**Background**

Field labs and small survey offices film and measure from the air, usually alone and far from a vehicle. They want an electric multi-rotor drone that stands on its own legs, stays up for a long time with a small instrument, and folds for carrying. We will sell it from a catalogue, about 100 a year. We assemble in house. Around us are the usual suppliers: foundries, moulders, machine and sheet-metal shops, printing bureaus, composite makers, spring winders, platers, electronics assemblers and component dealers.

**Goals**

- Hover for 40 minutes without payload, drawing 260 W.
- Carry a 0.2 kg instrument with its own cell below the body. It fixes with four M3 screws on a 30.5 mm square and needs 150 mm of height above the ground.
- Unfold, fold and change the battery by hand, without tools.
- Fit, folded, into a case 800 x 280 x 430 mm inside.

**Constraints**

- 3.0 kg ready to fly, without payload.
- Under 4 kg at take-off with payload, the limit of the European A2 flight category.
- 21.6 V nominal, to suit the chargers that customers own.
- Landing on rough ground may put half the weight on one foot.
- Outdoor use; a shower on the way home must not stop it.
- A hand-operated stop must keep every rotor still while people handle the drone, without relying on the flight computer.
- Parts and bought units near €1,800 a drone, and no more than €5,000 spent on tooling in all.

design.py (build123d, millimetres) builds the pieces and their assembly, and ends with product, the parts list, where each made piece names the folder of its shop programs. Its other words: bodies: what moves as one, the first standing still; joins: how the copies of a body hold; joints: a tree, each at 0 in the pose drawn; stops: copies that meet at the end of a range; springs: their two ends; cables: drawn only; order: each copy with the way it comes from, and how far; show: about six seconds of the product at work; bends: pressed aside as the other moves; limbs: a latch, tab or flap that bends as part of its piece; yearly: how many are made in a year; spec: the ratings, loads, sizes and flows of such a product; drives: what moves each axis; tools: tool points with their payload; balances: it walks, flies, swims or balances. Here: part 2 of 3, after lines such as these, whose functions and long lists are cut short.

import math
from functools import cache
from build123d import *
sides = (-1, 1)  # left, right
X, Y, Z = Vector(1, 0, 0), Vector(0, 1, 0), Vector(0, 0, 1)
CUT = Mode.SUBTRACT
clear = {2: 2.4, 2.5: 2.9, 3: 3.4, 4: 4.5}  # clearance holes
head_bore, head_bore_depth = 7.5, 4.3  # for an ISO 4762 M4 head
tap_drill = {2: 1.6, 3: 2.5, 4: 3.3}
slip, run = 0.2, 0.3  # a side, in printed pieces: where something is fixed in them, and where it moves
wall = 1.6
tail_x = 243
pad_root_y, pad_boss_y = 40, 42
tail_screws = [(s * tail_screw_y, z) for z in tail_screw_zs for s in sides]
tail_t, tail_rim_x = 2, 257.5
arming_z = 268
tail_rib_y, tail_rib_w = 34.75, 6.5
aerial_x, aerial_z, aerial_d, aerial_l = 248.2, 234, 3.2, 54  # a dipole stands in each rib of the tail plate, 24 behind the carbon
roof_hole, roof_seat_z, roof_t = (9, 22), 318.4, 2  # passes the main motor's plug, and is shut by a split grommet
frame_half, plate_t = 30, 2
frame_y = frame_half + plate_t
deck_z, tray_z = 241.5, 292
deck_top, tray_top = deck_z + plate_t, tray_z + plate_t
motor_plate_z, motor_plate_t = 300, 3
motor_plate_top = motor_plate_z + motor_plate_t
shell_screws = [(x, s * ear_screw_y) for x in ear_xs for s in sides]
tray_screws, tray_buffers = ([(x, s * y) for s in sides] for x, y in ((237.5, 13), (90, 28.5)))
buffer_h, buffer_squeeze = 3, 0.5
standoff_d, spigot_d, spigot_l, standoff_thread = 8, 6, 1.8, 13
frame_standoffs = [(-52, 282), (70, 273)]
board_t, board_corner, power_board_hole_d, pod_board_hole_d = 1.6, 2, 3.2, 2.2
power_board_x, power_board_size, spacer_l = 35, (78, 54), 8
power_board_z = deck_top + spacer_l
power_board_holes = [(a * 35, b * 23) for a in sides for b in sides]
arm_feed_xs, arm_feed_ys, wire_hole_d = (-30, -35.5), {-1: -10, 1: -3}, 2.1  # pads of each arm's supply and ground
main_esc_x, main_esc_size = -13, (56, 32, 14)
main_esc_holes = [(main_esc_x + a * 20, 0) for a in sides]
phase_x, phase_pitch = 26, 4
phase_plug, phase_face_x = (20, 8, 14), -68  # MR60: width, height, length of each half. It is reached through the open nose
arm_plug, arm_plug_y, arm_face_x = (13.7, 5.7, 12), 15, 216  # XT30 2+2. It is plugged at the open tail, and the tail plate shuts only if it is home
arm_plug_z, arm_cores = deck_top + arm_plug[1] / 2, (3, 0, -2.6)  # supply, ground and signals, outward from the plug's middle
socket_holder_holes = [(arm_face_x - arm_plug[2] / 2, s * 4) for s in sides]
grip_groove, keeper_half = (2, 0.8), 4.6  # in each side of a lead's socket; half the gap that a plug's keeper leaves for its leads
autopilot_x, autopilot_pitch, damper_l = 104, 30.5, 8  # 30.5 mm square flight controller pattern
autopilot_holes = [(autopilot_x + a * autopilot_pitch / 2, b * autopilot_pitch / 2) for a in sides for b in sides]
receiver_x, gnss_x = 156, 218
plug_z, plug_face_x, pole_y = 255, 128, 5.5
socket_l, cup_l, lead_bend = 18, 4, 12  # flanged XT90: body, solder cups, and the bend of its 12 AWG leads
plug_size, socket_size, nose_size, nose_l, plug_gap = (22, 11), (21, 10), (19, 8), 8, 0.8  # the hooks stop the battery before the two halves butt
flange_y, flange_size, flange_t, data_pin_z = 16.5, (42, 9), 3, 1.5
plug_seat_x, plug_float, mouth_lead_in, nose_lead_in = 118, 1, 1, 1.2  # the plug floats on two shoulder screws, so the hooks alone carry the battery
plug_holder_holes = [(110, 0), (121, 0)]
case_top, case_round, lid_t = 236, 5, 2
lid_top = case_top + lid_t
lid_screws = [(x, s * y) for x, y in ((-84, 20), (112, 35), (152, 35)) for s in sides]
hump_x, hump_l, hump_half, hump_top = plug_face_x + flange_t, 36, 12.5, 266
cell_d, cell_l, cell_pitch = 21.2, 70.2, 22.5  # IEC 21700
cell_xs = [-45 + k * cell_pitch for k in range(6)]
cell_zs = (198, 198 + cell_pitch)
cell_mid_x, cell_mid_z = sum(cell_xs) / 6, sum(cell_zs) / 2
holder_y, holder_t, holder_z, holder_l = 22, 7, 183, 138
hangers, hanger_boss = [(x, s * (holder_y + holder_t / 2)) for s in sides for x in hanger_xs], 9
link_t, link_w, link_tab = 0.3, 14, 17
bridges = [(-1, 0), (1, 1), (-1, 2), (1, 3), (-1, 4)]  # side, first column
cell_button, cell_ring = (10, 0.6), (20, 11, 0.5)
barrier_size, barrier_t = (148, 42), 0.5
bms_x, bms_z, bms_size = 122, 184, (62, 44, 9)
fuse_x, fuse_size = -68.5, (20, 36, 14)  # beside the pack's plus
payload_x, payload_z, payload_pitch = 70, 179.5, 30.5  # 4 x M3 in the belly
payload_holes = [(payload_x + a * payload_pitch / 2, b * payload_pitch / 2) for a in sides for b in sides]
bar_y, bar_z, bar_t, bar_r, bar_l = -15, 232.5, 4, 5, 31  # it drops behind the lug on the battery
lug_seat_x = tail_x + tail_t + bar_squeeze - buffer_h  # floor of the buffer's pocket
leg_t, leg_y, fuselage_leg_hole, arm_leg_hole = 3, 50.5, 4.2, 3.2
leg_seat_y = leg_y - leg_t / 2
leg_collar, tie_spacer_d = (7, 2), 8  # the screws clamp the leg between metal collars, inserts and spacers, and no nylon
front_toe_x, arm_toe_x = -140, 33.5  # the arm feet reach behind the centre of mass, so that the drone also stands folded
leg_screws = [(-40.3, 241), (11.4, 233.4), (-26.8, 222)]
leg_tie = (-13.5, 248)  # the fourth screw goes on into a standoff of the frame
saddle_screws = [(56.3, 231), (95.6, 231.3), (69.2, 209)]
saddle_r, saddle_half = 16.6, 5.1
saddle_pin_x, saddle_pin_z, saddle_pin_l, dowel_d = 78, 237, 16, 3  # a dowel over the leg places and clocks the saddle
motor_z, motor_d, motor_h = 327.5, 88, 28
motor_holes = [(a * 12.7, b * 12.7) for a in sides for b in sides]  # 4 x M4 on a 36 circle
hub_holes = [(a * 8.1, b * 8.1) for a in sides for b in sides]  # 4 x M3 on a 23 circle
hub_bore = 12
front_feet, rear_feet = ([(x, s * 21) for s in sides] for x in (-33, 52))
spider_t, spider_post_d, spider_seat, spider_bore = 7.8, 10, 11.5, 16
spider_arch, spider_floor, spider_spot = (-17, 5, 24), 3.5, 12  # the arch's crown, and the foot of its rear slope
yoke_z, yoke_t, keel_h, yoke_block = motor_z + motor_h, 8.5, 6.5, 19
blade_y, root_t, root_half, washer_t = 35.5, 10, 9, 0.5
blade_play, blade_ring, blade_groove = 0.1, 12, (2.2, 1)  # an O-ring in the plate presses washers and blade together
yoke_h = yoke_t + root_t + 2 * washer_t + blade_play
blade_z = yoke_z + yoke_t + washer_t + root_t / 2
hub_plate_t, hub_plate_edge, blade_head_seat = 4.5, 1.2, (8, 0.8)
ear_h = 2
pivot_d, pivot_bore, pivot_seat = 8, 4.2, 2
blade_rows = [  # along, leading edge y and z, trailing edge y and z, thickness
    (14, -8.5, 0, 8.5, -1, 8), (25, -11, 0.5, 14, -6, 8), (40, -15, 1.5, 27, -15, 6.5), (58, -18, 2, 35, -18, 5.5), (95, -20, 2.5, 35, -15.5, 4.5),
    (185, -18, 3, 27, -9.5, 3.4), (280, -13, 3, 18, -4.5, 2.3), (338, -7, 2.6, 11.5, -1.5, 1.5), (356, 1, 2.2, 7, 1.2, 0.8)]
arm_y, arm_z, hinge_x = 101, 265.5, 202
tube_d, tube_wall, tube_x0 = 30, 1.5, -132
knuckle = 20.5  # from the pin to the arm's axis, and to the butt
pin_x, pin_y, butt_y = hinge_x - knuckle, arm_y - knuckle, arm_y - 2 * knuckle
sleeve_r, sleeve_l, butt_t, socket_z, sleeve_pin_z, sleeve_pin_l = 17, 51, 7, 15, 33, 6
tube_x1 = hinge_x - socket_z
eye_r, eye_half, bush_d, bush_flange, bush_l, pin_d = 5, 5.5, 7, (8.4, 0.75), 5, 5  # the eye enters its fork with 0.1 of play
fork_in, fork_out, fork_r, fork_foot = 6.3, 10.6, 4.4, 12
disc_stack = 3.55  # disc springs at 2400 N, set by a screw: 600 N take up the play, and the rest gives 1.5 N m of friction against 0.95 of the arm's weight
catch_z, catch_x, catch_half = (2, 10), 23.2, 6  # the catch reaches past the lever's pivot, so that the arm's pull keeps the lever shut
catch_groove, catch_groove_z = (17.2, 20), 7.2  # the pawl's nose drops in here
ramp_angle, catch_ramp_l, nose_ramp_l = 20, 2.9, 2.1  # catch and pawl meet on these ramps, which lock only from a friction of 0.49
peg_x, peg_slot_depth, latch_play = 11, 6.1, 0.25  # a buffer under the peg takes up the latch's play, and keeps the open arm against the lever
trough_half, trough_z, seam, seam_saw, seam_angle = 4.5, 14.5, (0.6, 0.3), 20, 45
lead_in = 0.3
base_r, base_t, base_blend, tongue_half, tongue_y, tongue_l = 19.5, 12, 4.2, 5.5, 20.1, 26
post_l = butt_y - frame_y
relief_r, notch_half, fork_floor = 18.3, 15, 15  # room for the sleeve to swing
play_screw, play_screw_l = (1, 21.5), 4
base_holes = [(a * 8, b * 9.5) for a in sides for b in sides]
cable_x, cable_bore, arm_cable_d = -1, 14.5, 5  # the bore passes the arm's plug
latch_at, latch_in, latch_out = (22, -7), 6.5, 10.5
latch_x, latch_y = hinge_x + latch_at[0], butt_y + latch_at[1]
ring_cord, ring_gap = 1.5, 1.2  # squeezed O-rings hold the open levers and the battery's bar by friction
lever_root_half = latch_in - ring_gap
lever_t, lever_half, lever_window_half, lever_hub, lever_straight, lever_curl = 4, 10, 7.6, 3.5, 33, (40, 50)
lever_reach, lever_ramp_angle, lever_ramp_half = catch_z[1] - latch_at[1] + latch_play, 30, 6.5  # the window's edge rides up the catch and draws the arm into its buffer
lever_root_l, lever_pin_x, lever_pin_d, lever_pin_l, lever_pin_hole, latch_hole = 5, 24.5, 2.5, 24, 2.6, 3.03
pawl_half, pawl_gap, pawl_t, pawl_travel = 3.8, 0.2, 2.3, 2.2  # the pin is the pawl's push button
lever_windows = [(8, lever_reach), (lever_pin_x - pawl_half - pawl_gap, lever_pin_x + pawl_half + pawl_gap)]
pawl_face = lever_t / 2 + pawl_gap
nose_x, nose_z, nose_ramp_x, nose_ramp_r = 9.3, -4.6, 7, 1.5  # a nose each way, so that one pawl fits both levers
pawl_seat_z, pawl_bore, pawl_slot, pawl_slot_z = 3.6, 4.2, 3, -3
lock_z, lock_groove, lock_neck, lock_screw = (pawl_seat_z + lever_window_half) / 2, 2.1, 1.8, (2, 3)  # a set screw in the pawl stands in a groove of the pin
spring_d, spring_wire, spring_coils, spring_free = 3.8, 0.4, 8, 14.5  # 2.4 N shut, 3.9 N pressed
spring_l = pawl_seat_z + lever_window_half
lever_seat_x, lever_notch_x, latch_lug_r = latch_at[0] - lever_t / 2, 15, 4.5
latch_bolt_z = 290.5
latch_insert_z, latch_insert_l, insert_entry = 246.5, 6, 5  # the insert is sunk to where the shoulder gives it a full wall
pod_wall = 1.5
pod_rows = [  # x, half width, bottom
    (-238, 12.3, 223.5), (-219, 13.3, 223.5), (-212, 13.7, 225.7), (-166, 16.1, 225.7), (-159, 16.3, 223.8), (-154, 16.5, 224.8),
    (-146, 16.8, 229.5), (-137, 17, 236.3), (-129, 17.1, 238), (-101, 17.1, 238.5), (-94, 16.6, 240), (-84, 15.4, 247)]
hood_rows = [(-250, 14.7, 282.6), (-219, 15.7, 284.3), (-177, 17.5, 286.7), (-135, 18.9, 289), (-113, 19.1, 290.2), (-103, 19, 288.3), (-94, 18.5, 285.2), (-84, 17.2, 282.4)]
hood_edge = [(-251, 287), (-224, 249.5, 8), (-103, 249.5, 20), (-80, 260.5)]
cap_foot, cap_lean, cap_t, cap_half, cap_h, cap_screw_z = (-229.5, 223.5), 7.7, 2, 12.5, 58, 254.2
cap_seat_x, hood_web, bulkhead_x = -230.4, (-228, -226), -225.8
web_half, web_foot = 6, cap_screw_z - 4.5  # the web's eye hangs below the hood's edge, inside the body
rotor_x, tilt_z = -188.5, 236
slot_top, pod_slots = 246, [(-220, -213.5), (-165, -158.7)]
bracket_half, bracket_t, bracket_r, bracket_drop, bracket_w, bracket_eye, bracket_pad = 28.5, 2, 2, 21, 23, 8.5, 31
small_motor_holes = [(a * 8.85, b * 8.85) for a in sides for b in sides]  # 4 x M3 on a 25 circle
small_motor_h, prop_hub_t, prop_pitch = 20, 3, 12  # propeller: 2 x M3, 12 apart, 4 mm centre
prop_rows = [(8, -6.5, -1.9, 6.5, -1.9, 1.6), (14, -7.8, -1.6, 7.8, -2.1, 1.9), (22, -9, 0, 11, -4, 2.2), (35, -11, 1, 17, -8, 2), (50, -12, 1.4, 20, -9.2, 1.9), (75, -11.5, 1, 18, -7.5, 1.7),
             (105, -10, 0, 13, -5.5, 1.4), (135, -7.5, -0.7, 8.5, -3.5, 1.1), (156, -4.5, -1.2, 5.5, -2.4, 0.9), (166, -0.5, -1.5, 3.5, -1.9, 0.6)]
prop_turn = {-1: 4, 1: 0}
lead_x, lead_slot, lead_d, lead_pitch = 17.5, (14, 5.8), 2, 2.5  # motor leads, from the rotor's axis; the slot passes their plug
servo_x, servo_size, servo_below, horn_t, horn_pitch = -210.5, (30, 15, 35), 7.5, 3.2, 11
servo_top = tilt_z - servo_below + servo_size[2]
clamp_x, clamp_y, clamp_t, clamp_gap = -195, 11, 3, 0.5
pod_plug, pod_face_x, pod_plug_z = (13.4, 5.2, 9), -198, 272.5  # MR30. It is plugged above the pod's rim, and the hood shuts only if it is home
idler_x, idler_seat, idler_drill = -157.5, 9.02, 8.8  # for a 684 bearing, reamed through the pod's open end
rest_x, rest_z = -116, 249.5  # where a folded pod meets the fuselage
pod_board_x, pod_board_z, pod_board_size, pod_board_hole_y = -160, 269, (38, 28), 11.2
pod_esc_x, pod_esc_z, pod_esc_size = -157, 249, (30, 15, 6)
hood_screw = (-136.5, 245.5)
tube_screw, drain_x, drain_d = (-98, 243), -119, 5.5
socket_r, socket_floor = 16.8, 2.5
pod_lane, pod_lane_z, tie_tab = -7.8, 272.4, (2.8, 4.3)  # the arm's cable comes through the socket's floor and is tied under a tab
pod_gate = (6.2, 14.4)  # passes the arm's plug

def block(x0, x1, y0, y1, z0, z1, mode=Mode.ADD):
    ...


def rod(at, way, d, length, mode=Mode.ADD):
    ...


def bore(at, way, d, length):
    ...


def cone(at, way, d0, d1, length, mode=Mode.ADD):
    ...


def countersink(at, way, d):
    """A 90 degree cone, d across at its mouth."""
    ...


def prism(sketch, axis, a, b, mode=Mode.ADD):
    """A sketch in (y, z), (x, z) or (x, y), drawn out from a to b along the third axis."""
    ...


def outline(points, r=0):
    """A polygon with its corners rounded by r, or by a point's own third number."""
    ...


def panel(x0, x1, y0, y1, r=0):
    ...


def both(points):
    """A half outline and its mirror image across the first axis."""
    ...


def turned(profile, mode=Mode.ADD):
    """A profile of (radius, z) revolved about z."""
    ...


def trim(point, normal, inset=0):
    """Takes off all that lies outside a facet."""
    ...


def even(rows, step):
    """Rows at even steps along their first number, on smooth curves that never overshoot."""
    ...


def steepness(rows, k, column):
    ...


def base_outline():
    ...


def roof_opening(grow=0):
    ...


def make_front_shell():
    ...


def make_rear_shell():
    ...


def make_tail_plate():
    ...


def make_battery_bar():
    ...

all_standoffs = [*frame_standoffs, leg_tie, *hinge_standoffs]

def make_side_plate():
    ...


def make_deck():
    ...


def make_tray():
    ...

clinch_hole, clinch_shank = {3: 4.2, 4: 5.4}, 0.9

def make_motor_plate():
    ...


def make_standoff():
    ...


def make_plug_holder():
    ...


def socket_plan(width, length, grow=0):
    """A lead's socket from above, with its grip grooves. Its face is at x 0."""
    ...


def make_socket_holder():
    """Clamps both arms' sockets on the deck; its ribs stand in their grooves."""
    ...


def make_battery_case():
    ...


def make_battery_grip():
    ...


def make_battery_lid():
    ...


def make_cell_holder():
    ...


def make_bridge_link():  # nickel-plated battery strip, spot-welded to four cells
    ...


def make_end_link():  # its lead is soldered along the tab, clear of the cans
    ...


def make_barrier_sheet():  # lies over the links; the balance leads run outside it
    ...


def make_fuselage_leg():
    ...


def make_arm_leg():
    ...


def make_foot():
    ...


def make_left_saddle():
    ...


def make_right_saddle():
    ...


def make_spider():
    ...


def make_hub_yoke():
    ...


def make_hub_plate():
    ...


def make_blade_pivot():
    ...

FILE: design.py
def aerofoil(rows, step):
    """A cambered blade along x, with its leading edge toward -y."""
    sections = []
    for x, y0, z0, y1, z1, thick in even(rows, step):
        chord = Vector(0, y1 - y0, z1 - z0)
        up = X.cross(chord).normalized()
        at = lambda u, side: Vector(x, y0, z0) + chord * u + up * (0.12 * chord.length * u * (1 - u) + side * (1.3 * thick * math.sqrt(u) * (1 - u) + 0.15 * u))
        stations = (1, 0.75, 0.5, 0.28, 0.12, 0.03)
        points = [*(at(u, 1) for u in stations), at(0, 0), *(at(u, -1) for u in reversed(stations))]
        sections.append(Wire([Edge.make_spline(points, parameters=list(range(13))), Edge.make_line(points[-1], points[0])]))
    return Solid.make_loft(sections)


@cache
def make_main_blade():
    with BuildPart() as blade:
        prism(outline(both([(-root_half, 4), (-4, root_half), (14, root_half), (22, 6.5)])), "z", -root_t / 2, root_t / 2)
        prism(outline([(14, -5), (23, -5), (23, -2)]), "y", -10, 10, CUT)
        prism(outline(both([(-15, 6), (0, 8.5)])), "z", -root_t / 2 + ear_h - 0.2, root_t / 2 - 1)
        add(aerofoil(blade_rows, 10))
        bore((0, 0, -root_t / 2), Z, pivot_d + 0.05, root_t)
    return blade.part


@cache
def make_main_stator():
    with BuildPart() as stator:
        turned([(7.6, 0), (30.5, 0), (30.5, 7.5), (17, 7.5), (17, 11), (31, 11), (31, 17), (7.6, 17)])
        with BuildSketch(Plane.XY.offset(8.5)):
            with PolarLocations(35.2, 36):
                Rectangle(9.6, 4.2)
        extrude(amount=8.5)
        for x, y in motor_holes:
            bore((x, y, 0), Z, 4, 7.4)
    return stator.part


@cache
def make_main_rotor():
    r = motor_d / 2
    with BuildPart() as rotor:
        turned([(0, 0.5), (7.5, 0.5), (7.5, 17.1), (14.5, 17.1), (14.5, 22.5), (40.5, 20.3), (40.5, 7), (r, 7), (r, 21.3), (r - 1, 22.3), (22, 24), (14.5, 25.3),
                (14.5, motor_h), (hub_bore / 2 - 0.02, motor_h), (hub_bore / 2 - 0.02, motor_h + 2), (0, motor_h + 2)])
        for length, start in ((7.5, 0), (3, 13)):
            with PolarLocations(r - 1.5, 14, start):
                with Locations((0, 0, 19)):
                    Box(6, length, 2, mode=CUT)
        with BuildSketch(Plane.XY.offset(19)) as windows:
            Circle(38)
            Circle(17, mode=CUT)
            with PolarLocations(28, 6):
                Rectangle(26, 6, mode=CUT)
            fillet(windows.vertices(), 2)
        extrude(amount=8, mode=CUT)
        for x, y in hub_holes:
            bore((x, y, motor_h), -Z, 3, 8.5)
    return rotor.part


# ---------------------------------------------------------------- arm hinge

def fork_outline():
    x, z = -knuckle, knuckle
    return outline([(-13, fork_foot), (x - fork_r, fork_foot, 2), (x - fork_r, z + fork_r, fork_r - 0.05), (x + fork_r, z + fork_r, fork_r - 0.05), (x + fork_r, z), (-13, z)])


def latch_lug_outline():
    (x, z), r = latch_at, latch_lug_r
    return outline([(lever_seat_x, z - r), (x + r, z - r, r - 0.05), (x + r, z + r, r - 0.05), (lever_seat_x, z + r)])


@cache
def make_hinge_base():
    with BuildPart() as base:
        prism(base_outline(), "z", -base_t, tongue_l)
        block(tongue_half, 30, -30, 30, 0, 30, CUT)
        block(-30, -tongue_half, -notch_half, notch_half, knuckle, 30, CUT)
        prism(fork_outline(), "y", -fork_out, fork_out)
        for s in sides:
            prism(latch_lug_outline(), "y", s * latch_in, s * latch_out)
        bore((0, 0, 0), Z, 2 * sleeve_r + 0.2, 30)
        block(0, 30, -sleeve_r - 0.1, sleeve_r + 0.1, 0, 30, CUT)
        with BuildSketch(Plane.XY.offset(knuckle)):
            Circle(relief_r)
            Rectangle(40, 2 * sleeve_r + 0.2, mode=Mode.INTERSECT)
            with Locations((-20, 0)):
                Rectangle(12, 2 * fork_out, mode=CUT)
        extrude(amount=10, mode=CUT)
        block(-30, -10, -fork_in, fork_in, fork_floor, 30, CUT)
        prism(panel(lever_notch_x, 35, -latch_in, latch_in, 3.2), "z", -base_t, 0, CUT)
        prism(panel(peg_x - 3.7, 35, -3.6, 3.6, 3.5), "z", -peg_slot_depth, 0, CUT)
        for x, y in base_holes:
            rod((x, y, -post_l), Z, standoff_d, post_l - base_t)
            bore((x, y, 0), -Z, clear[4], post_l)
            bore((x, y, 0), -Z, head_bore, head_bore_depth)
        bore((cable_x, 0, 0), -Z, cable_bore, base_t)
        bore((-knuckle, -20, knuckle), Y, pin_d, 40)
        for s in sides:
            countersink((-knuckle, s * fork_out, knuckle), -s * Y, pin_d + 2 * lead_in)
        bore((latch_at[0], -20, latch_at[1]), Y, latch_hole, 40)
        bore((play_screw[0], -25, play_screw[1]), Y, 3, 50)
    return base.part


seam_path_r = sleeve_r - seam[1] + seam_saw / 2
socket_d, step_d = tube_d + 0.2, tube_d - 3
ramp_slope = math.tan(math.radians(ramp_angle))


@cache
def make_hinge_sleeve():
    with BuildPart() as sleeve:
        rod((0, 0, 0), Z, 2 * sleeve_r, sleeve_l)
        with BuildSketch(Plane.XY.offset(butt_t - seam[0])):  # seam of the butt
            SlotArc(Edge.make_circle(seam_path_r, Plane.XY, seam_angle, 360 - seam_angle), seam_saw)
        extrude(amount=seam[0], mode=CUT)
        prism(outline([(-14, knuckle - eye_r), (-knuckle - eye_r, knuckle - eye_r, eye_r - 0.05), (-knuckle - eye_r, knuckle + eye_r, eye_r - 0.05), (-14, knuckle + eye_r)]), "y", -eye_half, eye_half)
        prism(outline(both([(14, catch_half), (catch_x - catch_ramp_l, catch_half), (catch_x, catch_half - ramp_slope * catch_ramp_l)])), "z", *catch_z)
        prism(panel(*catch_groove, catch_groove_z, catch_z[1] + 3, 1.3), "y", -catch_half, catch_half, CUT)
        bore((0, 0, socket_z), Z, socket_d, sleeve_l)
        countersink((0, 0, sleeve_l), -Z, socket_d + 2 * lead_in)
        bore((0, 0, butt_t), Z, step_d, sleeve_l)
        prism(panel(-30, 3, -trough_half, trough_half, trough_half - 0.05), "z", 0, trough_z, CUT)  # cable trough
        bore((-knuckle, -eye_half, knuckle), Y, bush_d, 2 * eye_half)
        for s in sides:
            countersink((-knuckle, s * eye_half, knuckle), -s * Y, bush_d + 2 * lead_in)
        bore((peg_x, 0, 0), Z, 4, butt_t)
        bore((0, -20, sleeve_pin_z), Y, dowel_d, 40)
    return sleeve.part


bush_profile = [(bush_d / 2 - 0.3, bush_l), (bush_d / 2 - 0.02, bush_l - 0.5), (bush_d / 2 - 0.02, 0), (bush_flange[0] / 2, 0),
                (bush_flange[0] / 2, lead_in - bush_flange[1]), (bush_flange[0] / 2 - lead_in, -bush_flange[1])]
bush_bore = pin_d + 0.03


@cache
def make_hinge_bush():
    with BuildPart() as bush:
        turned([(bush_bore / 2, bush_l), *bush_profile, (bush_bore / 2, -bush_flange[1])])
    return bush.part


pin_r, pin_head, pin_l, pin_thread = pin_d / 2 - 0.02, (7, 1.2), 2 * fork_out - 0.6, 7
pin_profile = [(pin_r - 0.4, pin_l), (pin_r, pin_l - 0.4), (pin_r, 0), (pin_head[0] / 2, 0), (pin_head[0] / 2, -pin_head[1])]


@cache
def make_hinge_pin():
    with BuildPart() as pin:
        turned([(0, pin_l), *pin_profile, (0, -pin_head[1])])
        bore((0, 0, pin_l), -Z, tap_drill[3], pin_thread + 1.5)
        bore((0, 0, pin_l), -Z, 3, pin_thread)
    return pin.part


def lever_outline():
    (radius, angle), half = lever_curl, lever_t / 2
    with BuildSketch(mode=Mode.PRIVATE) as s:
        Circle(lever_hub)
        Rectangle(lever_straight, lever_t, align=(Align.MIN, Align.CENTER))
        SlotArc(Edge.make_circle(radius, Plane((lever_straight, radius, 0)), -90, angle - 90), lever_t)
        fillet([v for v in s.vertices() if 0 < v.X < lever_hub and abs(abs(v.Y) - half) < 0.01], 4.2)
    return s.sketch


lever_ramp_depth = lever_t / 2 + 0.5  # to the apex of the ramp's cone
lever_ramp_r = lever_ramp_depth * math.tan(math.radians(lever_ramp_angle))
lever_ramp_x = lever_reach - 0.5 * math.tan(math.radians(lever_ramp_angle))


@cache
def make_latch_lever():
    with BuildPart() as lever:
        prism(lever_outline(), "z", -lever_half, lever_half)
        for s in sides:
            block(-5, lever_root_l, -5, 5, s * lever_root_half, s * 12, CUT)
        for x0, x1 in lever_windows:
            prism(panel(x0, x1, -lever_window_half, lever_window_half, 1.1), "y", -5, 5, CUT)
        inner = -lever_t / 2
        prism(outline([(lever_ramp_x, inner), (lever_ramp_x + lever_ramp_r, inner), (lever_ramp_x, inner + lever_ramp_depth)]), "z", -lever_ramp_half, lever_ramp_half, CUT)
        for s in sides:
            cone((lever_ramp_x, inner, s * lever_ramp_half), Y, 2 * lever_ramp_r, 0, lever_ramp_depth, CUT)
        bore((0, 0, -lever_half), Z, latch_hole, 2 * lever_half)
        bore((lever_pin_x, 0, -lever_half), Z, lever_pin_hole, 2 * lever_half)
    return lever.part


pawl_back, pawl_foot = -pawl_face - pawl_t, pawl_travel - lever_window_half
nose_ramp = Plane((0, pawl_back, nose_z - ramp_slope * nose_ramp_l), x_dir=X, z_dir=Y.rotate(Axis.X, ramp_angle))  # at the ramp's foot, looking up it
pawl_hole = lever_pin_d + 0.03


@cache
def make_latch_pawl():
    """About its pin, with y away from the sleeve. The body slides in the lever's window, and the noses lie behind the lever."""
    top = lever_window_half
    with BuildPart() as pawl:
        prism(outline([(x, z, *r) for z, x, *r in both([(-top, nose_x), (nose_z, nose_x), (nose_z, pawl_half, 1.6), (top, pawl_half, 1.1)])]), "y", pawl_back, -pawl_face)
        prism(panel(-pawl_half, pawl_half, pawl_foot, top, 1.1), "y", -pawl_face, pawl_face)
        prism(panel(-pawl_slot / 2, pawl_slot / 2, -top, pawl_seat_z, 1.1), "y", 0, pawl_face, CUT)
        prism(panel(-pawl_slot / 2, pawl_slot / 2, pawl_slot_z, pawl_seat_z, 1.1), "y", pawl_back, 0, CUT)
        bore((0, 0, -top), Z, pawl_bore, top + pawl_seat_z)
        bore((0, 0, pawl_seat_z), Z, pawl_hole, top)
        bore((0, 0, lock_z), -Y, lock_screw[0], -pawl_back)
        with BuildSketch(nose_ramp):  # the catch pushes the pawl down by this ramp as the lever shuts
            with Locations([(s * (nose_ramp_x + 2), -nose_ramp_r) for s in sides]):
                SlotCenterToCenter(4, 2 * nose_ramp_r)
        extrude(amount=nose_ramp_l + 0.5, both=True, mode=CUT)
    return pawl.part


lever_pin_end = 0.2  # chamfer
lock_groove_z = lever_half + lock_z - lock_groove / 2


@cache
def make_lever_pin():
    with BuildPart() as pin:
        rod((0, 0, 0), Z, lever_pin_d, lever_pin_l)
        chamfer(pin.edges().filter_by(GeomType.CIRCLE), lever_pin_end)
        turned([(r, lock_groove_z + z) for r, z in ((lock_neck / 2, 0), (lever_pin_d, 0), (lever_pin_d, lock_groove), (lock_neck / 2, lock_groove))], CUT)
    return pin.part


@cache
def make_pawl_spring():
    with BuildPart() as spring:
        rod((0, 0, 0), Z, spring_d, spring_l)
        bore((0, 0, 0), Z, spring_d - 2 * spring_wire, spring_l)
    return spring.part


tube_holes = [(tube_screw[0], 3.2, False), (saddle_pin_x, dowel_d, False), (hinge_x - sleeve_pin_z, dowel_d, True)]  # x, size, through both walls


@cache
def make_arm_tube():
    with BuildPart() as tube:
        rod((tube_x0, 0, 0), X, tube_d, tube_x1 - tube_x0)
        bore((tube_x0, 0, 0), X, tube_d - 2 * tube_wall, tube_x1 - tube_x0)
        for x, d, through in tube_holes:
            bore((x, 0, -tube_d / 2), Z, d, tube_d if through else 5)
    return tube.part


# ---------------------------------------------------------------- pod

def pod_loft(rows, far_z, fullness, inset):
    """A round-ended section swept through rows; its other end, at far_z, is cut away later."""
    rows, sections = even(rows, 4), []
    for k, (x, half, z) in enumerate(rows):
        z += math.copysign(inset * steepness(rows, k, 2), far_z - z)
        with BuildSketch(Plane.YZ.offset(x), mode=Mode.PRIVATE) as s:
            with Locations((0, (z + far_z) / 2)):
                RectangleRounded(2 * (half - inset), abs(far_z - z), fullness * half - inset)
        sections.append(s.sketch.face().outer_wire())
    return Solid.make_loft(sections)


cap_plane = Plane((cap_foot[0], 0, cap_foot[1]), x_dir=Y, z_dir=X.rotate(Axis.Y, -cap_lean))
hood_insert_z = arm_z + socket_r + 0.2


@cache
def make_pod_body():
    with BuildPart() as ribs:
        block(bulkhead_x, pod_slots[0][0], -20, 20, cap_screw_z - 4.5, cap_screw_z + 4.5)
        block(clamp_x - 4, clamp_x + 4, -20, 20, 220, 270)  # servo cradle
        for s in sides:
            for x in (servo_x - 1.2, servo_x + servo_size[0] - 3):
                block(x, x + 4.4, s * 5, s * 20, 246, 270)
            block(pod_board_x - 3.5, pod_board_x + 3.5, s * 8.2, s * 20, pod_esc_z - 1, 270)
        block(-168, -140, -20, 20, slot_top + 1, pod_esc_z)  # shelf of the speed controller
        block(pod_slots[1][1] - 1, idler_x + 6.5, -20, 20, 220, slot_top + 1.5)
        rod((idler_x, 0, tilt_z), X, 12.6, 32.5)
        for x, z in (hood_screw, tube_screw):
            rod((x, 0, 230), Z, 9.5, 25)
        block(rest_x - 3, rest_x + 1, -20, 20, 220, 300)
        block(tube_screw[0] + 4, -70, -20, 20, 220, 300)
    with BuildPart() as room:
        add(pod_loft([(pod_rows[0][0] + 1, *pod_rows[0][1:]), *pod_rows[1:]], 295, 0.92, pod_wall))
        add(ribs.part, mode=CUT)
    with BuildPart() as openings:
        rod((tube_x0, 0, arm_z), X, tube_d + 2 * slip, 60)
        for x0, x1 in pod_slots:
            prism(outline([(x0, 215), (x1, 215), (x1, slot_top, 2), (x0, slot_top, 2)]), "y", -20, 20)
        prism(panel(-servo_size[1] / 2 - slip, servo_size[1] / 2 + slip, tilt_z - servo_below, 280, 4), "x", servo_x - slip, servo_x + servo_size[0] + slip)
        block(clamp_x - 4.5, clamp_x + 4.5, -20, 20, servo_top - clamp_gap, 280)
        rod((idler_x + 4, 0, tilt_z), -X, idler_seat, 7)
        rod((idler_x + 4, 0, tilt_z), X, idler_drill, 0.5)
        rod((idler_x + 4, 0, tilt_z), X, 7.4, 3)
        rod((idler_x + 6.5, 0, tilt_z), X, 9.6, 24.5)
        prism(panel(rotor_x + lead_x - 3.1, rotor_x + lead_x + 3.1, -10.5, 10.5, 2.7), "z", 220, 235)
        rod((drain_x, 0, 242), -Z, drain_d, 8)
        rod((bulkhead_x, 0, cap_screw_z), X, 4, 6)
        gate_top = pod_lane_z + tie_tab[0] - 0.2
        prism(panel(pod_lane - pod_gate[0] / 2, pod_lane + pod_gate[0] / 2, gate_top - pod_gate[1], gate_top, 1.5), "x", tube_x0 - socket_floor - 1, tube_x0 + 1)
        for s in sides:
            rod((clamp_x, s * clamp_y, servo_top), -Z, 3.5, 7)
            rod((pod_board_x, s * pod_board_hole_y, pod_board_z), -Z, 3, 5.5)
        for (x, z), depth in ((hood_screw, 50), (tube_screw, 15)):
            rod((x, 0, z), Z, clear[3], depth)
            rod((x, 0, z), -Z, 6.2, 14)
        rod((tube_screw[0], 0, tube_screw[1]), Z, 4, 4)
    with BuildPart() as body:
        add(pod_loft(pod_rows, 300, 0.92, 0))
        add(room.part, mode=CUT)
        prism(outline([(-250, servo_top), (-103, servo_top), (-80, 254), (-80, 310), (-250, 310)]), "y", -20, 20, CUT)
        trim(cap_plane.origin, -cap_plane.z_dir, cap_t)
        rod((tube_x0 - socket_floor, 0, arm_z), X, 2 * socket_r, 32)
        block(tube_x0 - socket_floor - 5, tube_x0, pod_lane - 2.5, pod_lane + 2.5, *(pod_lane_z + z for z in tie_tab))
        rod((hood_screw[0], 0, hood_screw[1]), Z, 8, hood_insert_z - hood_screw[1])  # pillar that the hood is screwed to
        with Locations([(pod_board_x, s * pod_board_hole_y, servo_top) for s in sides]):
            Cylinder(2.9, pod_board_z - servo_top, align=(Align.CENTER, Align.CENTER, Align.MIN))
        add(openings.part, mode=CUT)
    return body.part

@cache
def make_pod_hood():
    with BuildPart() as room:
        add(pod_loft([(hood_rows[0][0] - 2, *hood_rows[0][1:]), *hood_rows[1:-1], (hood_rows[-1][0] + 0.3, *hood_rows[-1][1:])], 205, 0.85, pod_wall))
        block(*hood_web, -web_half, web_half, servo_top, 300, CUT)
        for s in sides:  # pads that bear on the body
            block(rest_x - 12, rest_x + 12, s * 17.15, s * 20, 240, servo_top, CUT)
            keeper_x = pod_face_x - pod_plug[2] - 2 * slip  # keepers of the motor's plug
            block(keeper_x - wall, keeper_x, s * keeper_half, s * 20, pod_plug_z - 2, 300, CUT)
        bore((hood_screw[0], 0, hood_insert_z), Z, 8.5, 15)
    with BuildPart() as hood:
        add(pod_loft(hood_rows, 200, 0.85, 0))
        add(room.part, mode=CUT)
        prism(outline([*hood_edge, (-80, 190), (-260, 190), (-260, 287)]), "y", -25, 25, CUT)
        block(*hood_web, -web_half, web_half, web_foot, servo_top)
        bore((hood_web[0], 0, cap_screw_z), X, clear[3], 3)
        bore((hood_screw[0], 0, hood_insert_z), Z, 4, 5)
    return hood.part


@cache
def make_pod_cap():
    with BuildPart() as cap:
        with BuildSketch(cap_plane):
            with Locations((0, cap_h / 2)):
                RectangleRounded(2 * cap_half, cap_h, cap_half - 0.8)
        extrude(amount=cap_t)
        with BuildSketch(cap_plane.offset(cap_t)):  # spigot
            with Locations((0, 20)):
                RectangleRounded(21.4, 36, 10)
                RectangleRounded(18.4, 33, 8.5, mode=CUT)
        extrude(amount=1.5)
        rod((cap_seat_x - 2, 0, cap_screw_z), X, 9.5, hood_web[0] - cap_seat_x + 2)
        bore((cap_seat_x, 0, cap_screw_z), X, clear[3], 5)
        bore((cap_seat_x, 0, cap_screw_z), -X, 6.5, 6)
    return cap.part


@cache
def make_servo_clamp():
    """Holds the servo down, grips the motor's leads on it, and carries their socket."""
    (width, height, length), face, floor = pod_plug, pod_face_x - clamp_x, pod_plug_z - pod_plug[1] / 2 - servo_top
    half, grip = width / 2 + slip + 1.3, lead_pitch + lead_d / 2 + run
    with BuildPart() as clamp:
        with BuildSketch():
            RectangleRounded(8, 2 * clamp_y + 6.4, 3)
            with Locations([(0, s * clamp_y) for s in sides]):
                Circle(clear[2.5] / 2, mode=CUT)
        extrude(amount=clamp_t)
        block(face + 0.5, face + length, -half, half, clamp_t, floor + height)
        prism(Pos(face, 0) * Rot(0, 0, 180) * socket_plan(width, length, slip), "z", floor, floor + height, CUT)
        block(-4, 4, -grip, grip, 0, lead_d - 0.2, CUT)
    return clamp.part


def upright_points():
    """Half of an upright, as (height above the tilt axis, y)."""
    return [(-13.5, bracket_w / 2, 5), (bracket_eye, bracket_eye - 1, 6)]


def lead_opening(grow=0):
    with BuildSketch(mode=Mode.PRIVATE) as s:
        RectangleRounded(*(size + 2 * grow for size in lead_slot), 1.7 + grow, rotation=90)
    return s.sketch


shaft_hole, horn_hole = 8, 2.7


@cache
def make_tilt_bracket():
    inner = bracket_half - bracket_t
    with BuildPart() as bracket:
        prism(outline([(-bracket_half, 12), (-bracket_half, -bracket_drop, bracket_r + bracket_t), (bracket_half, -bracket_drop, bracket_r + bracket_t), (bracket_half, 12),
                       (inner, 12), (inner, bracket_t - bracket_drop, bracket_r), (-inner, bracket_t - bracket_drop, bracket_r), (-inner, 12)]), "y", -bracket_w / 2, bracket_w / 2)
        prism(outline([(y, z, *r) for z, y, *r in both([(-30, bracket_w / 2), *upright_points()])]), "x", -40, 40, Mode.INTERSECT)
        rod((0, 0, -bracket_drop), Z, bracket_pad, bracket_t)
        for x, y in small_motor_holes:
            bore((x, y, -bracket_drop), Z, clear[3], bracket_t)
        bore((0, 0, -bracket_drop), Z, shaft_hole, bracket_t)
        prism(Pos(lead_x, 0) * lead_opening(), "z", -bracket_drop, bracket_t - bracket_drop, CUT)
        bore((inner, 0, 0), X, clinch_hole[3], bracket_t)
        for s in sides:
            bore((-inner, s * horn_pitch / 2, 0), -X, horn_hole, bracket_t)
    return bracket.part


@cache
def make_small_stator():
    with BuildPart() as stator:
        turned([(2.05, 0), (15, 0), (15, -3), (7.75, -3), (7.75, -7), (13, -7), (13, -12.5), (2.05, -12.5)])
        with BuildSketch(Plane.XY.offset(-6)):
            with PolarLocations(16, 18):
                Rectangle(6.8, 3.6)
        extrude(amount=-6.5)
        for x, y in small_motor_holes:
            bore((x, y, 0), -Z, 3, 3)
    return stator.part


@cache
def make_small_rotor():
    h = small_motor_h
    with BuildPart() as rotor:
        turned([(20.5, -12.8), (22, -13.6), (9, -19.4), (8, -17.6)])
        with PolarLocations(15, 6, 30):
            with Locations((0, 0, -17)):
                Cylinder(5.6, 12, mode=CUT)
        turned([(19.8, -5.5), (22, -5.5), (22, -13.7), (19.8, -13.7)])
        turned([(0, -0.5), (2, -0.5), (2, -12.6), (8, -12.6), (9, -13.6), (9, -h), (2, -h), (2, -h - 5.3), (0, -h - 5.3)])
        for s in sides:
            bore((s * prop_pitch / 2, 0, -h), Z, 3, 6)
    return rotor.part


@cache
def make_propeller():
    with BuildPart() as propeller:
        prism(panel(-12, 12, -9, 9, 6), "z", -prop_hub_t, 0)
        blade = aerofoil(prop_rows, 6)
        add([blade, blade.rotate(Axis.Z, 180)])
        bore((0, 0, 0), -Z, 4.05, prop_hub_t)
        for s in sides:
            bore((s * prop_pitch / 2, 0, 0), -Z, 3.2, prop_hub_t)
    return propeller.part


# ---------------------------------------------------------------- boards and bought units

def board(size, *drillings):
    with BuildPart() as bare:
        with BuildSketch():
            RectangleRounded(*size, board_corner)
            for holes, d in drillings:
                with Locations(holes):
                    Circle(d / 2, mode=CUT)
        extrude(amount=board_t)
    return bare.part


arm_feed_holes = [(x, y) for y in arm_feed_ys.values() for x in arm_feed_xs]
pod_signal_x, pod_signal_y = 12.5, 9.6
pod_board_holes = [(0, s * pod_board_hole_y) for s in sides]
pod_wire_holes = [(x, y) for x in (15.5, 10.3) for y in (3, -3)]  # supply and ground: from the arm, to the speed controller


@cache
def make_power_board():
    return board(power_board_size, (power_board_holes, power_board_hole_d), (arm_feed_holes, wire_hole_d))


@cache
def make_pod_board():
    return board(pod_board_size, (pod_board_holes, pod_board_hole_d), (pod_wire_holes, wire_hole_d))


@cache
def make_servo_case():
    length, width, height = servo_size
    with BuildPart() as case:
        prism(outline([(-width / 2, -servo_below, 4), (width / 2, -servo_below, 4), (width / 2, height - servo_below, 1), (-width / 2, height - servo_below, 1)]), "x", 0, length)
        bore((0, 0, 0), X, 6.05, 6)
    return case.part


@cache
def make_servo_output():
    """The 25-tooth spline with its disc horn."""
    reach = servo_x - (rotor_x - bracket_half + bracket_t)
    with BuildPart() as output:
        rod((-reach, 0, 0), X, 15, horn_t)
        rod((-reach, 0, 0), X, 6, reach + 5.95)
        for s in sides:
            bore((-reach, s * horn_pitch / 2, 0), X, 2.5, horn_t)
    return output.part


@cache
def make_module(length, width, height):
    with BuildPart() as module:
        prism(panel(-length / 2, length / 2, -width / 2, width / 2, 1.5), "z", 0, height)
        chamfer(module.edges().group_by(Axis.Z)[-1], 0.6)
    return module.part


@cache
def make_main_esc():
    length, width, height = main_esc_size
    with BuildPart() as esc:
        prism(panel(-length / 2, length / 2, -width / 2, width / 2, 2), "z", -height, 0)
        for y in (-12, -8, 8, 12):
            block(-length / 2, length / 2, y - 1, y + 1, -3, 0, CUT)
        for x, y in main_esc_holes:
            bore((x - main_esc_x, y, 0), -Z, 3, 6.5)
    return esc.part


@cache
def make_autopilot():
    with BuildPart() as autopilot:
        prism(panel(-19, 19, -19, 19, 3), "z", 0, board_t)
        block(-19, 19, -11, 11, board_t, 7)
        block(-11, 11, -19, 19, board_t, 6)
        for x, y in autopilot_holes:
            bore((x - autopilot_x, y, 0), Z, 3.2, board_t)
    return autopilot.part


@cache
def make_gnss():
    with BuildPart() as gnss:
        prism(panel(-14, 14, -14, 14, 2), "z", 0, 6)
        prism(panel(-12.5, 12.5, -12.5, 12.5, 3), "z", 6, 10)
    return gnss.part


def plug_section(size, grow=0):
    """Of the battery's connector, in (y, z)."""
    y, z = (s / 2 + grow for s in size)
    return panel(-y, y, -z, z, 1.5)


def flange(hole_d):
    with BuildSketch(mode=Mode.PRIVATE) as s:
        SlotOverall(*flange_size)
        with Locations([(k * flange_y, 0) for k in sides]):
            Circle(hole_d / 2, mode=CUT)
    return s.sketch


@cache
def make_plug():
    """The half with the pins."""
    seat, floor = plug_seat_x - plug_face_x, -nose_l - plug_gap
    with BuildPart() as plug:
        prism(plug_section(plug_size), "x", -20, -plug_gap)
        prism(flange(4 + 2 * plug_float), "x", seat, seat + flange_t - slip)
        prism(plug_section(nose_size, slip), "x", floor, 0, CUT)
        loft([Plane.YZ.offset(k - plug_gap - mouth_lead_in) * plug_section(nose_size, slip + k) for k in (0, mouth_lead_in)], mode=CUT)
        for s in sides:
            rod((floor, s * pole_y, 0), X, 4.5, 6.5)
            rod((floor, 0, s * data_pin_z), X, 1, 5)
            rod((-20, s * pole_y, 0), -X, 5, cup_l)
    return plug.part


@cache
def make_socket():
    with BuildPart() as socket:
        prism(plug_section(socket_size), "x", 0, socket_l)
        prism(flange(clear[3]), "x", 0, flange_t)
        prism(plug_section(nose_size), "x", nose_lead_in - nose_l, 0)
        loft([Plane.YZ.offset(nose_lead_in - nose_l - k) * plug_section(nose_size, -k) for k in (0, nose_lead_in)])
        for s in sides:
            bore((-nose_l, s * pole_y, 0), X, 4.6, nose_l)
            bore((-nose_l, 0, s * data_pin_z), X, 1.1, nose_l)
            rod((socket_l, s * pole_y, 0), X, 5, cup_l)
    return socket.part


def keyed_nose(width, height):
    y, z = width / 2 - 0.8, height / 2 - 0.8
    return outline([(-y, -z), (y - 1.2, -z), (y, 1.2 - z), (y, z - 1.2), (y - 1.2, z), (-y, z)])


@cache
def make_lead_socket(width, height, length):
    """The fixed half of a keyed connector; its face is at x 0, and looks along x."""
    with BuildPart() as socket:
        prism(panel(-width / 2, width / 2, -height / 2, height / 2, 1.5), "x", -length, 0)
        prism(socket_plan(width, length), "z", -height, height, Mode.INTERSECT)
        prism(keyed_nose(width, height), "x", -length / 2, 0, CUT)
    return socket.part


@cache
def make_lead_plug(width, height, length):
    with BuildPart() as plug:
        prism(panel(-width / 2, width / 2, -height / 2, height / 2, 1.5), "x", 0, length)
        prism(keyed_nose(width, height), "x", 0.3 - length / 2, 0)
    return plug.part


@cache
def make_cell():
    with BuildPart() as cell:
        r, half, button_r, shoulder_z = cell_d / 2, cell_l / 2, cell_button[0] / 2, cell_l / 2 - cell_button[1]
        turned([(0, -half), (r - 0.5, -half), (r, 0.5 - half), (r, shoulder_z - 0.5), (r - 0.5, shoulder_z), (button_r, shoulder_z), (button_r, half), (0, half)])
    return cell.part


@cache
def make_arming_switch():
    with BuildPart() as switch:
        turned([(0, -14), (4, -14), (4, 0), (5.8, 0), (5.8, 0.8), (4.8, 1.6), (3, 1.6), (3, 3), (0, 3)])
        for s in sides:
            block(s * 1.5, s * 2, -1, 1, -19, -14)
    return switch.part


# ---------------------------------------------------------------- standard parts

def key_socket(z, across, depth):
    with BuildSketch(Plane.XY.offset(z), mode=Mode.PRIVATE) as s:
        RegularPolygon(across / 2, 6, major_radius=False)
    extrude(s.sketch, -depth, mode=CUT)


@cache
def make_cap_screw(d, length):
    head, key = {2: (3.8, 1.5), 2.5: (4.5, 2), 3: (5.5, 2.5), 4: (7, 3)}[d]
    with BuildPart() as screw:
        turned([(0, -length), (d / 2, -length), (d / 2, 0), (head / 2, 0), (head / 2, 0.9 * d), (head / 2 - 0.1 * d, d), (0, d)])
        key_socket(d, key, 0.55 * d)
    return screw.part


@cache
def make_button_screw(d, length):
    r, h = 0.95 * d, 0.55 * d
    with BuildPart() as screw:
        turned([(0, -length), (d / 2, -length), (d / 2, 0), (r, 0), (r, 0.15 * h), (0.9 * r, 0.4 * h), (0.45 * r, h), (0, h)])
        key_socket(h, {3: 2, 4: 2.5}[d], 0.6 * h)
    return screw.part


@cache
def make_sunk_screw(d, length):
    with BuildPart() as screw:
        turned([(0, -length), (d / 2, -length), (d / 2, -0.62 * d), (1.12 * d, 0), (0, 0)])
        key_socket(0, *{3: (2, 1.1), 4: (2.5, 1.5)}[d])
    return screw.part


@cache
def make_shoulder_screw(length, head, head_h):
    """A 4 mm shoulder on an M3 x 4 thread."""
    with BuildPart() as screw:
        turned([(0, -4), (1.5, -4), (1.5, 0), (2, 0), (2, length), (head / 2, length), (head / 2, length + head_h), (0, length + head_h)])
        key_socket(length + head_h, 2, 0.6 * head_h)
    return screw.part


@cache
def make_ring(outside, inside, z0, z1):
    with BuildPart() as ring:
        turned([(inside / 2, z0), (outside / 2, z0), (outside / 2, z1), (inside / 2, z1)])
    return ring.part


@cache
def make_dowel(d, length):
    with BuildPart() as dowel:
        rod((0, 0, 0), Z, d, length)
        chamfer(dowel.edges().filter_by(GeomType.CIRCLE), d / 10)
    return dowel.part


def make_insert(d, length):
    return make_ring(d + 1, d, -length, 0)


@cache
def make_clinch_nut(d):
    body, height = {3: (6.3, 1.5), 4: (7.9, 2)}[d]
    with BuildPart() as nut:
        turned([(d / 2, -clinch_shank), (clinch_hole[d] / 2, -clinch_shank), (clinch_hole[d] / 2, 0), (body / 2, 0), (body / 2, height), (d / 2, height)])
    return nut.part


@cache
def make_hexagon(length, across=5.5, d=3):
    with BuildPart() as hexagon:
        with BuildSketch():
            RegularPolygon(across / 2, 6, major_radius=False)
            Circle(d / 2, mode=CUT)
        extrude(amount=length)
    return hexagon.part


@cache
def make_damper():
    with BuildPart() as damper:
        turned([(1.5, 0), (4, 0), (4, 2), (3.3, 4), (4, 6), (4, damper_l), (1.5, damper_l), (1.5, 4.2), (0, 4.2), (0, 3.8), (1.5, 3.8)])
    return damper.part


@cache
def make_grommet():
    with BuildPart() as grommet:
        grip, seat = arm_cable_d / 2 - 0.2, cable_bore / 2 + 0.2
        turned([(grip, -base_t), (seat - 1, -base_t), (seat, 1 - base_t), (seat, 0), (grip + 2.5, 0), (grip, -4)])
    return grommet.part


@cache
def make_lead_bush():
    with BuildPart() as bush:
        prism(lead_opening(0.2), "z", -bracket_t, 0)
        prism(lead_opening(1), "z", 0, 1)
        for k in (-1, 0, 1):
            bore((0, k * lead_pitch, 1), -Z, lead_d - 0.2, bracket_t + 1)
    return bush.part


@cache
def make_roof_grommet():
    with BuildPart() as grommet:
        prism(roof_opening(0.5), "z", -roof_t, 0)
        for z in (0, -roof_t - 1):
            prism(roof_opening(1.5), "z", z, z + 1)
        for k in (-1, 0, 1):
            bore((phase_x, k * phase_pitch, 1), -Z, 3, roof_t + 2)
    return grommet.part


@cache
def make_o_ring(inside, cord):
    with BuildPart() as ring:
        Torus((inside + cord) / 2, cord / 2)
    return ring.part


@cache
def make_buffer(height):
    with BuildPart() as buffer:
        turned([(0, 0), (3, 0), (2.5, -height), (0, -height)])
    return buffer.part


@cache
def make_cable_tie():
    with BuildPart() as tie:
        loop = outline([(-2.5, tie_tab[1]), (2.5, tie_tab[1]), (2.5, -2.5, 2.45), (-2.5, -2.5, 2.45)])
        prism(offset(loop, 1, mode=Mode.PRIVATE), "x", -2.5, 0)
        block(-4, 0, -2, 2, -6.5, -3)
        prism(loop, "x", -2.5, 0, CUT)
    return tie.part


# ---------------------------------------------------------------- places

def at(x, y, z, way=Z, x_dir=None):
    return Location(Plane((x, y, z), x_dir=x_dir, z_dir=way))


def upright(y):
    """For a plate drawn in (x, z), with its first face at y and its second toward -y."""
    return at(0, y, 0, -Y, X)


arm = {s: Pos(0, s * arm_y, 0) for s in sides}
base_place = {s: at(hinge_x, s * butt_y, arm_z, s * Y, X) for s in sides}
sleeve_place = {s: at(hinge_x, s * arm_y, arm_z, -X, s * Y) for s in sides}
bar_x, fork_bottom, play_y = tail_x + tail_t, arm_z - fork_out, sleeve_r + 0.1 + play_screw_l
tilt = {s: Pos(rotor_x, s * arm_y, tilt_z) for s in sides}
spin = {s: Pos(rotor_x, s * arm_y, 0) * Rot(0, 0, prop_turn[s]) for s in sides}
hub_top = yoke_z + yoke_h + hub_plate_t
link_y = cell_l / 2
cell_places = [at(x, 0, z, Y * (-1) ** k) for k, x in enumerate(cell_xs) for z in cell_zs]
leg_head_y = leg_seat_y + leg_t + leg_collar[1]
pawl_x, spring_z = latch_x + lever_pin_x, arm_z - lever_window_half
phase_z = deck_top + phase_plug[1] / 2

if __name__ == "__main__":
    assembly = Compound(children=[
        Location() * make_front_shell(),  # Front shell-1
        Location() * make_rear_shell(),  # Rear shell-1
        Location() * make_tail_plate(),  # Tail plate-1
        *[upright(y) * make_side_plate() for y in (-frame_half, frame_y)],  # Side plate
        Pos(0, 0, deck_z) * make_deck(),  # Deck-1
        Pos(0, 0, tray_z) * make_tray(),  # Avionics tray-1
        Pos(0, 0, motor_plate_z) * make_motor_plate(),  # Motor plate-1
        *[at(x, 0, z, Y) * make_standoff() for x, z in all_standoffs],  # Standoff
        *[at(x, s * frame_y, z, s * Y) * make_button_screw(4, 10) for s in sides for x, z in frame_standoffs],  # Frame screw
        *[at(x, y, motor_plate_z, -Z) * make_clinch_nut(4) for x, y in rear_feet],  # Spider nut
        Pos(main_esc_x, 0, motor_plate_z) * make_main_esc(),  # Main speed controller-1
        *[at(x, y, motor_plate_top) * make_button_screw(3, 8) for x, y in main_esc_holes],  # Controller screw
        Pos(power_board_x, 0, power_board_z) * make_power_board(),  # Power board-1
        *[Pos(power_board_x + x, y, deck_top) * make_hexagon(spacer_l) for x, y in power_board_holes],  # Board spacer
        *[at(power_board_x + x, y, z, way) * make_button_screw(3, 5) for z, way in ((deck_z, -Z), (power_board_z + board_t, Z)) for x, y in power_board_holes],  # Board screw
        Location() * make_plug_holder(),  # Plug holder-1
        *[at(x, y, deck_top, -Z) * make_insert(3, 4) for x, y in plug_holder_holes],  # Plug insert
        *[at(x, y, deck_z, -Z) * make_button_screw(3, 6) for x, y in plug_holder_holes],  # Plug screw
        Pos(plug_face_x, 0, plug_z) * make_plug(),  # Battery plug-1
        *[at(plug_seat_x, s * flange_y, plug_z, X) * make_insert(3, 4) for s in sides],  # Float insert
        *[at(plug_seat_x, s * flange_y, plug_z, X) * make_shoulder_screw(flange_t, 8, 2) for s in sides],  # Float screw
        Location() * make_socket_holder(),  # Socket holder-1
        *[at(x, y, deck_top, -Z) * make_insert(3, 4) for x, y in socket_holder_holes],  # Holder insert
        *[at(x, y, deck_z, -Z) * make_button_screw(3, 6) for x, y in socket_holder_holes],  # Holder screw
        *[at(arm_face_x, s * arm_plug_y, arm_plug_z, -s * Z, X) * make_lead_socket(*arm_plug) for s in sides],  # Arm socket
        *[at(arm_face_x, s * arm_plug_y, arm_plug_z, -s * Z, X) * make_lead_plug(*arm_plug) for s in sides],  # Arm plug
        Pos(0, 0, roof_seat_z) * make_roof_grommet(),  # Roof grommet-1
        at(phase_face_x, 0, phase_z, Z, -X) * make_lead_socket(*phase_plug),  # Motor socket-1
        at(phase_face_x, 0, phase_z, Z, -X) * make_lead_plug(*phase_plug),  # Motor plug-1
        *[at(x, y, deck_top, -Z) * make_insert(3, 4) for x, y in shell_screws],  # Shell insert
        *[at(x, y, deck_z, -Z) * make_button_screw(3, 6) for x, y in shell_screws],  # Shell screw
        *[Pos(x, y, tray_top) * make_damper() for x, y in autopilot_holes],  # Damper
        *[at(x, y, z, way) * make_button_screw(3, 5) for z, way in ((tray_z, -Z), (tray_top + damper_l + board_t, Z)) for x, y in autopilot_holes],  # Damper screw
        Pos(autopilot_x, 0, tray_top + damper_l) * make_autopilot(),  # Autopilot-1
        Pos(receiver_x, 0, tray_top) * make_module(18, 30, 6),  # Radio receiver-1
        *[Pos(aerial_x, s * tail_rib_y, aerial_z) * make_dowel(aerial_d, aerial_l) for s in sides],  # Aerial
        Pos(gnss_x, 0, tray_top) * make_gnss(),  # Satellite receiver-1
        *[at(tail_x, y, z, X) * make_insert(3, 6) for y, z in tail_screws],  # Tail insert
        *[at(tail_x + tail_t, y, z, X) * make_button_screw(3, 8) for y, z in tail_screws],  # Tail screw
        at(tail_x + tail_t, 0, arming_z, X, Y) * make_arming_switch(),  # Arming switch-1
        at(tail_x, 0, arming_z, -X, Y) * make_hexagon(4, 13, 8),  # Switch nut-1
        *[at(x, y, tray_top, -Z) * make_insert(3, 4) for x, y in tray_screws],  # Tray insert
        *[at(x, y, tray_z, -Z) * make_button_screw(3, 6) for x, y in tray_screws],  # Tray screw
        *[at(x, y, tray_top, -Z) * make_buffer(buffer_h) for x, y in tray_buffers],  # Tray buffer
        at(bar_x, bar_y, bar_z, X, Y) * make_battery_bar(),  # Battery bar-1
        at(bar_x + bar_t + ring_gap / 2, bar_y, bar_z, X) * make_o_ring(3, ring_cord),  # Bar ring-1
        at(bar_x + bar_t + ring_gap, bar_y, bar_z, X) * make_button_screw(3, 12),  # Bar screw-1
        at(tail_x, bar_y, bar_z, -X, Y) * make_hexagon(4),  # Bar nut-1

        *[upright(s * leg_y + leg_t / 2) * make_fuselage_leg() for s in sides],  # Fuselage leg
        *[at(x, s * pad_boss_y, z, -s * Y) * make_insert(4, 7) for s in sides for x, z in leg_screws],  # Leg insert
        *[at(leg_tie[0], s * frame_y, leg_tie[1], s * Y) * make_ring(tie_spacer_d, 4.2, 0, leg_seat_y - frame_y) for s in sides],  # Leg spacer
        *[at(x, s * leg_head_y, z, -s * Y) * make_ring(leg_collar[0], 4.2, 0, leg_collar[1]) for s in sides for x, z in (*leg_screws, leg_tie)],  # Leg collar
        *[at(x, s * leg_head_y, z, s * Y) * make_cap_screw(4, 12) for s in sides for x, z in leg_screws],  # Leg screw
        *[at(leg_tie[0], s * leg_head_y, leg_tie[1], s * Y) * make_cap_screw(4, 30) for s in sides],  # Leg tie screw
        *[Pos(x, s * y, 0) * make_foot() for x, y in ((front_toe_x, leg_y), (arm_toe_x, arm_y)) for s in sides],  # Foot

        Location() * make_battery_case(),  # Battery case-1
        Location() * make_battery_grip(),  # Battery grip-1
        Location() * make_battery_lid(),  # Battery lid-1
        *[at(x, y, case_top) * make_insert(3, 6) for x, y in lid_screws],  # Lid insert
        *[at(x, y, lid_top) * make_button_screw(3, 8) for x, y in lid_screws],  # Lid screw
        *[Pos(cell_mid_x, 0, cell_mid_z) * upright(y) * make_cell_holder() for y in (-holder_y, holder_y + holder_t)],  # Cell holder
        *[at(x, y, case_top) * make_insert(3, 6) for x, y in hangers],  # Hanger insert
        *[at(x, y, lid_top) * make_button_screw(3, 8) for x, y in hangers],  # Hanger screw
        *[place * make_cell() for place in cell_places],  # Cell
        *[place * Pos(0, 0, link_y - cell_button[1]) * make_ring(*cell_ring[:2], 0, cell_ring[2]) for place in cell_places],  # Cell ring
        *[at(cell_xs[k] + cell_pitch / 2, s * link_y, cell_mid_z, s * Y, X) * make_bridge_link() for s, k in bridges],  # Bridge link
        *[at(x, link_y, cell_mid_z, Y, way) * make_end_link() for x, way in ((cell_xs[0], -X), (cell_xs[-1], X))],  # End link
        *[Pos(cell_mid_x, 0, cell_mid_z) * upright(y) * make_barrier_sheet() for y in (-link_y - link_t, link_y + link_t + barrier_t)],  # Barrier sheet
        *[at(x, y, payload_z, -Z) * make_insert(3, 4) for x, y in payload_holes],  # Payload insert
        Pos(bms_x, 0, bms_z) * make_module(*bms_size),  # Protection board-1
        Pos(fuse_x, 0, bms_z) * make_module(*fuse_size),  # Fuse-1
        Pos(plug_face_x, 0, plug_z) * make_socket(),  # Battery socket-1
        *[at(hump_x, s * flange_y, plug_z, -X) * make_insert(3, 6) for s in sides],  # Flange insert
        *[at(plug_face_x, s * flange_y, plug_z, -X) * make_button_screw(3, 8) for s in sides],  # Flange screw
        at(lug_seat_x, 0, bar_z, -X) * make_buffer(buffer_h),  # Battery buffer-1

        Pos(0, 0, motor_z) * make_spider(),  # Motor spider-1
        *[at(x, y, motor_z - spider_seat) * make_cap_screw(4, 20) for x, y in rear_feet],  # Rear spider screw
        *[at(x, y, motor_plate_z, -Z) * make_cap_screw(4, 12) for x, y in front_feet],  # Front spider screw
        Pos(0, 0, motor_z) * make_main_stator(),  # Main stator-1
        Pos(0, 0, motor_z) * make_main_rotor(),  # Main rotor-1
        *[at(x, y, motor_z - spider_floor, -Z) * make_sunk_screw(4, 10) for x, y in motor_holes],  # Main motor screw
        Pos(0, 0, yoke_z) * make_hub_yoke(),  # Hub yoke-1
        Pos(0, 0, yoke_z + yoke_h) * make_hub_plate(),  # Hub plate-1
        *[at(x, y, hub_top) * make_sunk_screw(3, 30) for x, y in hub_holes],  # Hub screw
        *[Pos(0, s * blade_y, yoke_z + yoke_t - pivot_seat) * make_blade_pivot() for s in sides],  # Blade pivot
        *[Pos(0, s * blade_y, z) * make_ring(16, pivot_d + 0.1, 0, washer_t) for s in sides for z in (yoke_z + yoke_t, blade_z + root_t / 2)],  # Blade washer
        *[Pos(0, s * blade_y, yoke_z + yoke_h + (blade_groove[1] - blade_play) / 2) * make_o_ring(blade_ring, ring_cord) for s in sides],  # Blade ring
        *[at(0, s * blade_y, hub_top - blade_head_seat[1]) * make_button_screw(4, 22) for s in sides],  # Blade screw
        *[Pos(0, s * blade_y, blade_z) * make_main_blade() for s in sides],  # Main blade

        *[base_place[s] * make_hinge_base() for s in sides],  # Hinge base
        *[base_place[s] * Pos(x, y, -head_bore_depth) * make_cap_screw(4, 35) for s in sides for x, y in base_holes],  # Hinge screw
        *[base_place[s] * Pos(cable_x, 0, 0) * make_grommet() for s in sides],  # Grommet
        *[at(hinge_x + play_screw[0], s * (butt_y + play_screw[1]), arm_z + play_y) * make_cap_screw(3, play_screw_l) for s in sides],  # Upper play screw
        *[at(hinge_x + play_screw[0], s * (butt_y + play_screw[1]), arm_z - play_y, -Z) * make_ring(3, 0, -play_screw_l, 0) for s in sides],  # Lower play screw
        *[at(pin_x, s * pin_y, arm_z + fork_out, -Z) * make_hinge_pin() for s in sides],  # Hinge pin
        *[Pos(pin_x, s * pin_y, fork_bottom) * make_ring(8, 3.2, -disc_stack, 0) for s in sides],  # Disc springs
        *[at(pin_x, s * pin_y, fork_bottom - disc_stack, -Z) * make_button_screw(3, 10) for s in sides],  # Friction screw
        *[base_place[s] * at(peg_x, 0, -peg_slot_depth, -Z) * make_buffer(buffer_h) for s in sides],  # Hinge buffer
        *[at(latch_x, s * latch_y, arm_z, -s * Z, X) * make_latch_lever() for s in sides],  # Latch lever
        *[Pos(pawl_x, s * latch_y, arm_z - lever_half) * make_lever_pin() for s in sides],  # Lever pin
        *[at(pawl_x, s * (latch_y + lock_neck / 2 + lock_screw[1]), arm_z + lock_z, s * Y) * make_ring(lock_screw[0], 0, -lock_screw[1], 0) for s in sides],  # Pawl screw
        *[at(pawl_x, s * latch_y, arm_z, Z, -s * X) * make_latch_pawl() for s in sides],  # Latch pawl
        *[Pos(pawl_x, s * latch_y, spring_z) * make_pawl_spring() for s in sides],  # Pawl spring
        *[Pos(latch_x, s * latch_y, arm_z + k * (latch_in - ring_gap / 2)) * make_o_ring(3, ring_cord) for s in sides for k in sides],  # Latch ring
        *[at(latch_x, s * latch_y, latch_bolt_z) * make_cap_screw(3, 50) for s in sides],  # Latch bolt
        *[at(latch_x, s * latch_y, latch_insert_z, -Z) * make_insert(3, latch_insert_l) for s in sides],  # Latch insert

        *[sleeve_place[s] * make_hinge_sleeve() for s in sides],  # Hinge sleeve
        *[at(pin_x, s * pin_y, arm_z + k * eye_half, -k * Z) * make_hinge_bush() for s in sides for k in sides],  # Hinge bush
        *[at(hinge_x, s * (arm_y + peg_x), arm_z, X) * make_cap_screw(4, 6) for s in sides],  # Locating peg
        *[arm[s] * at(hinge_x - sleeve_pin_z, 0, arm_z + k * sleeve_r, -k * Z) * make_dowel(dowel_d, sleeve_pin_l) for s in sides for k in sides],  # Sleeve pin
        *[arm[s] * Pos(saddle_pin_x, 0, saddle_pin_z) * make_dowel(dowel_d, saddle_pin_l) for s in sides],  # Saddle pin
        *[arm[s] * Pos(0, 0, arm_z) * make_arm_tube() for s in sides],  # Arm tube
        arm[-1] * make_left_saddle(),  # Left saddle-1
        arm[1] * make_right_saddle(),  # Right saddle-1
        *[arm[s] * upright(leg_t / 2) * make_arm_leg() for s in sides],  # Arm leg
        *[arm[s] * at(x, s * saddle_half, z, s * Y) * make_insert(3, 3) for s in sides for x, z in saddle_screws],  # Saddle insert
        *[arm[s] * at(x, -s * saddle_half, z, -s * Y) * make_sunk_screw(3, 10) for s in sides for x, z in saddle_screws],  # Saddle screw

        *[arm[s] * make_pod_body() for s in sides],  # Pod body
        *[arm[s] * make_pod_hood() for s in sides],  # Pod hood
        *[arm[s] * make_pod_cap() for s in sides],  # Pod cap

        *[arm[s] * place * make_insert(3, 4) for s in sides for place in (at(bulkhead_x, 0, cap_screw_z, -X), at(tube_screw[0], 0, tube_screw[1], -Z), at(hood_screw[0], 0, hood_insert_z, -Z))],  # Pod insert
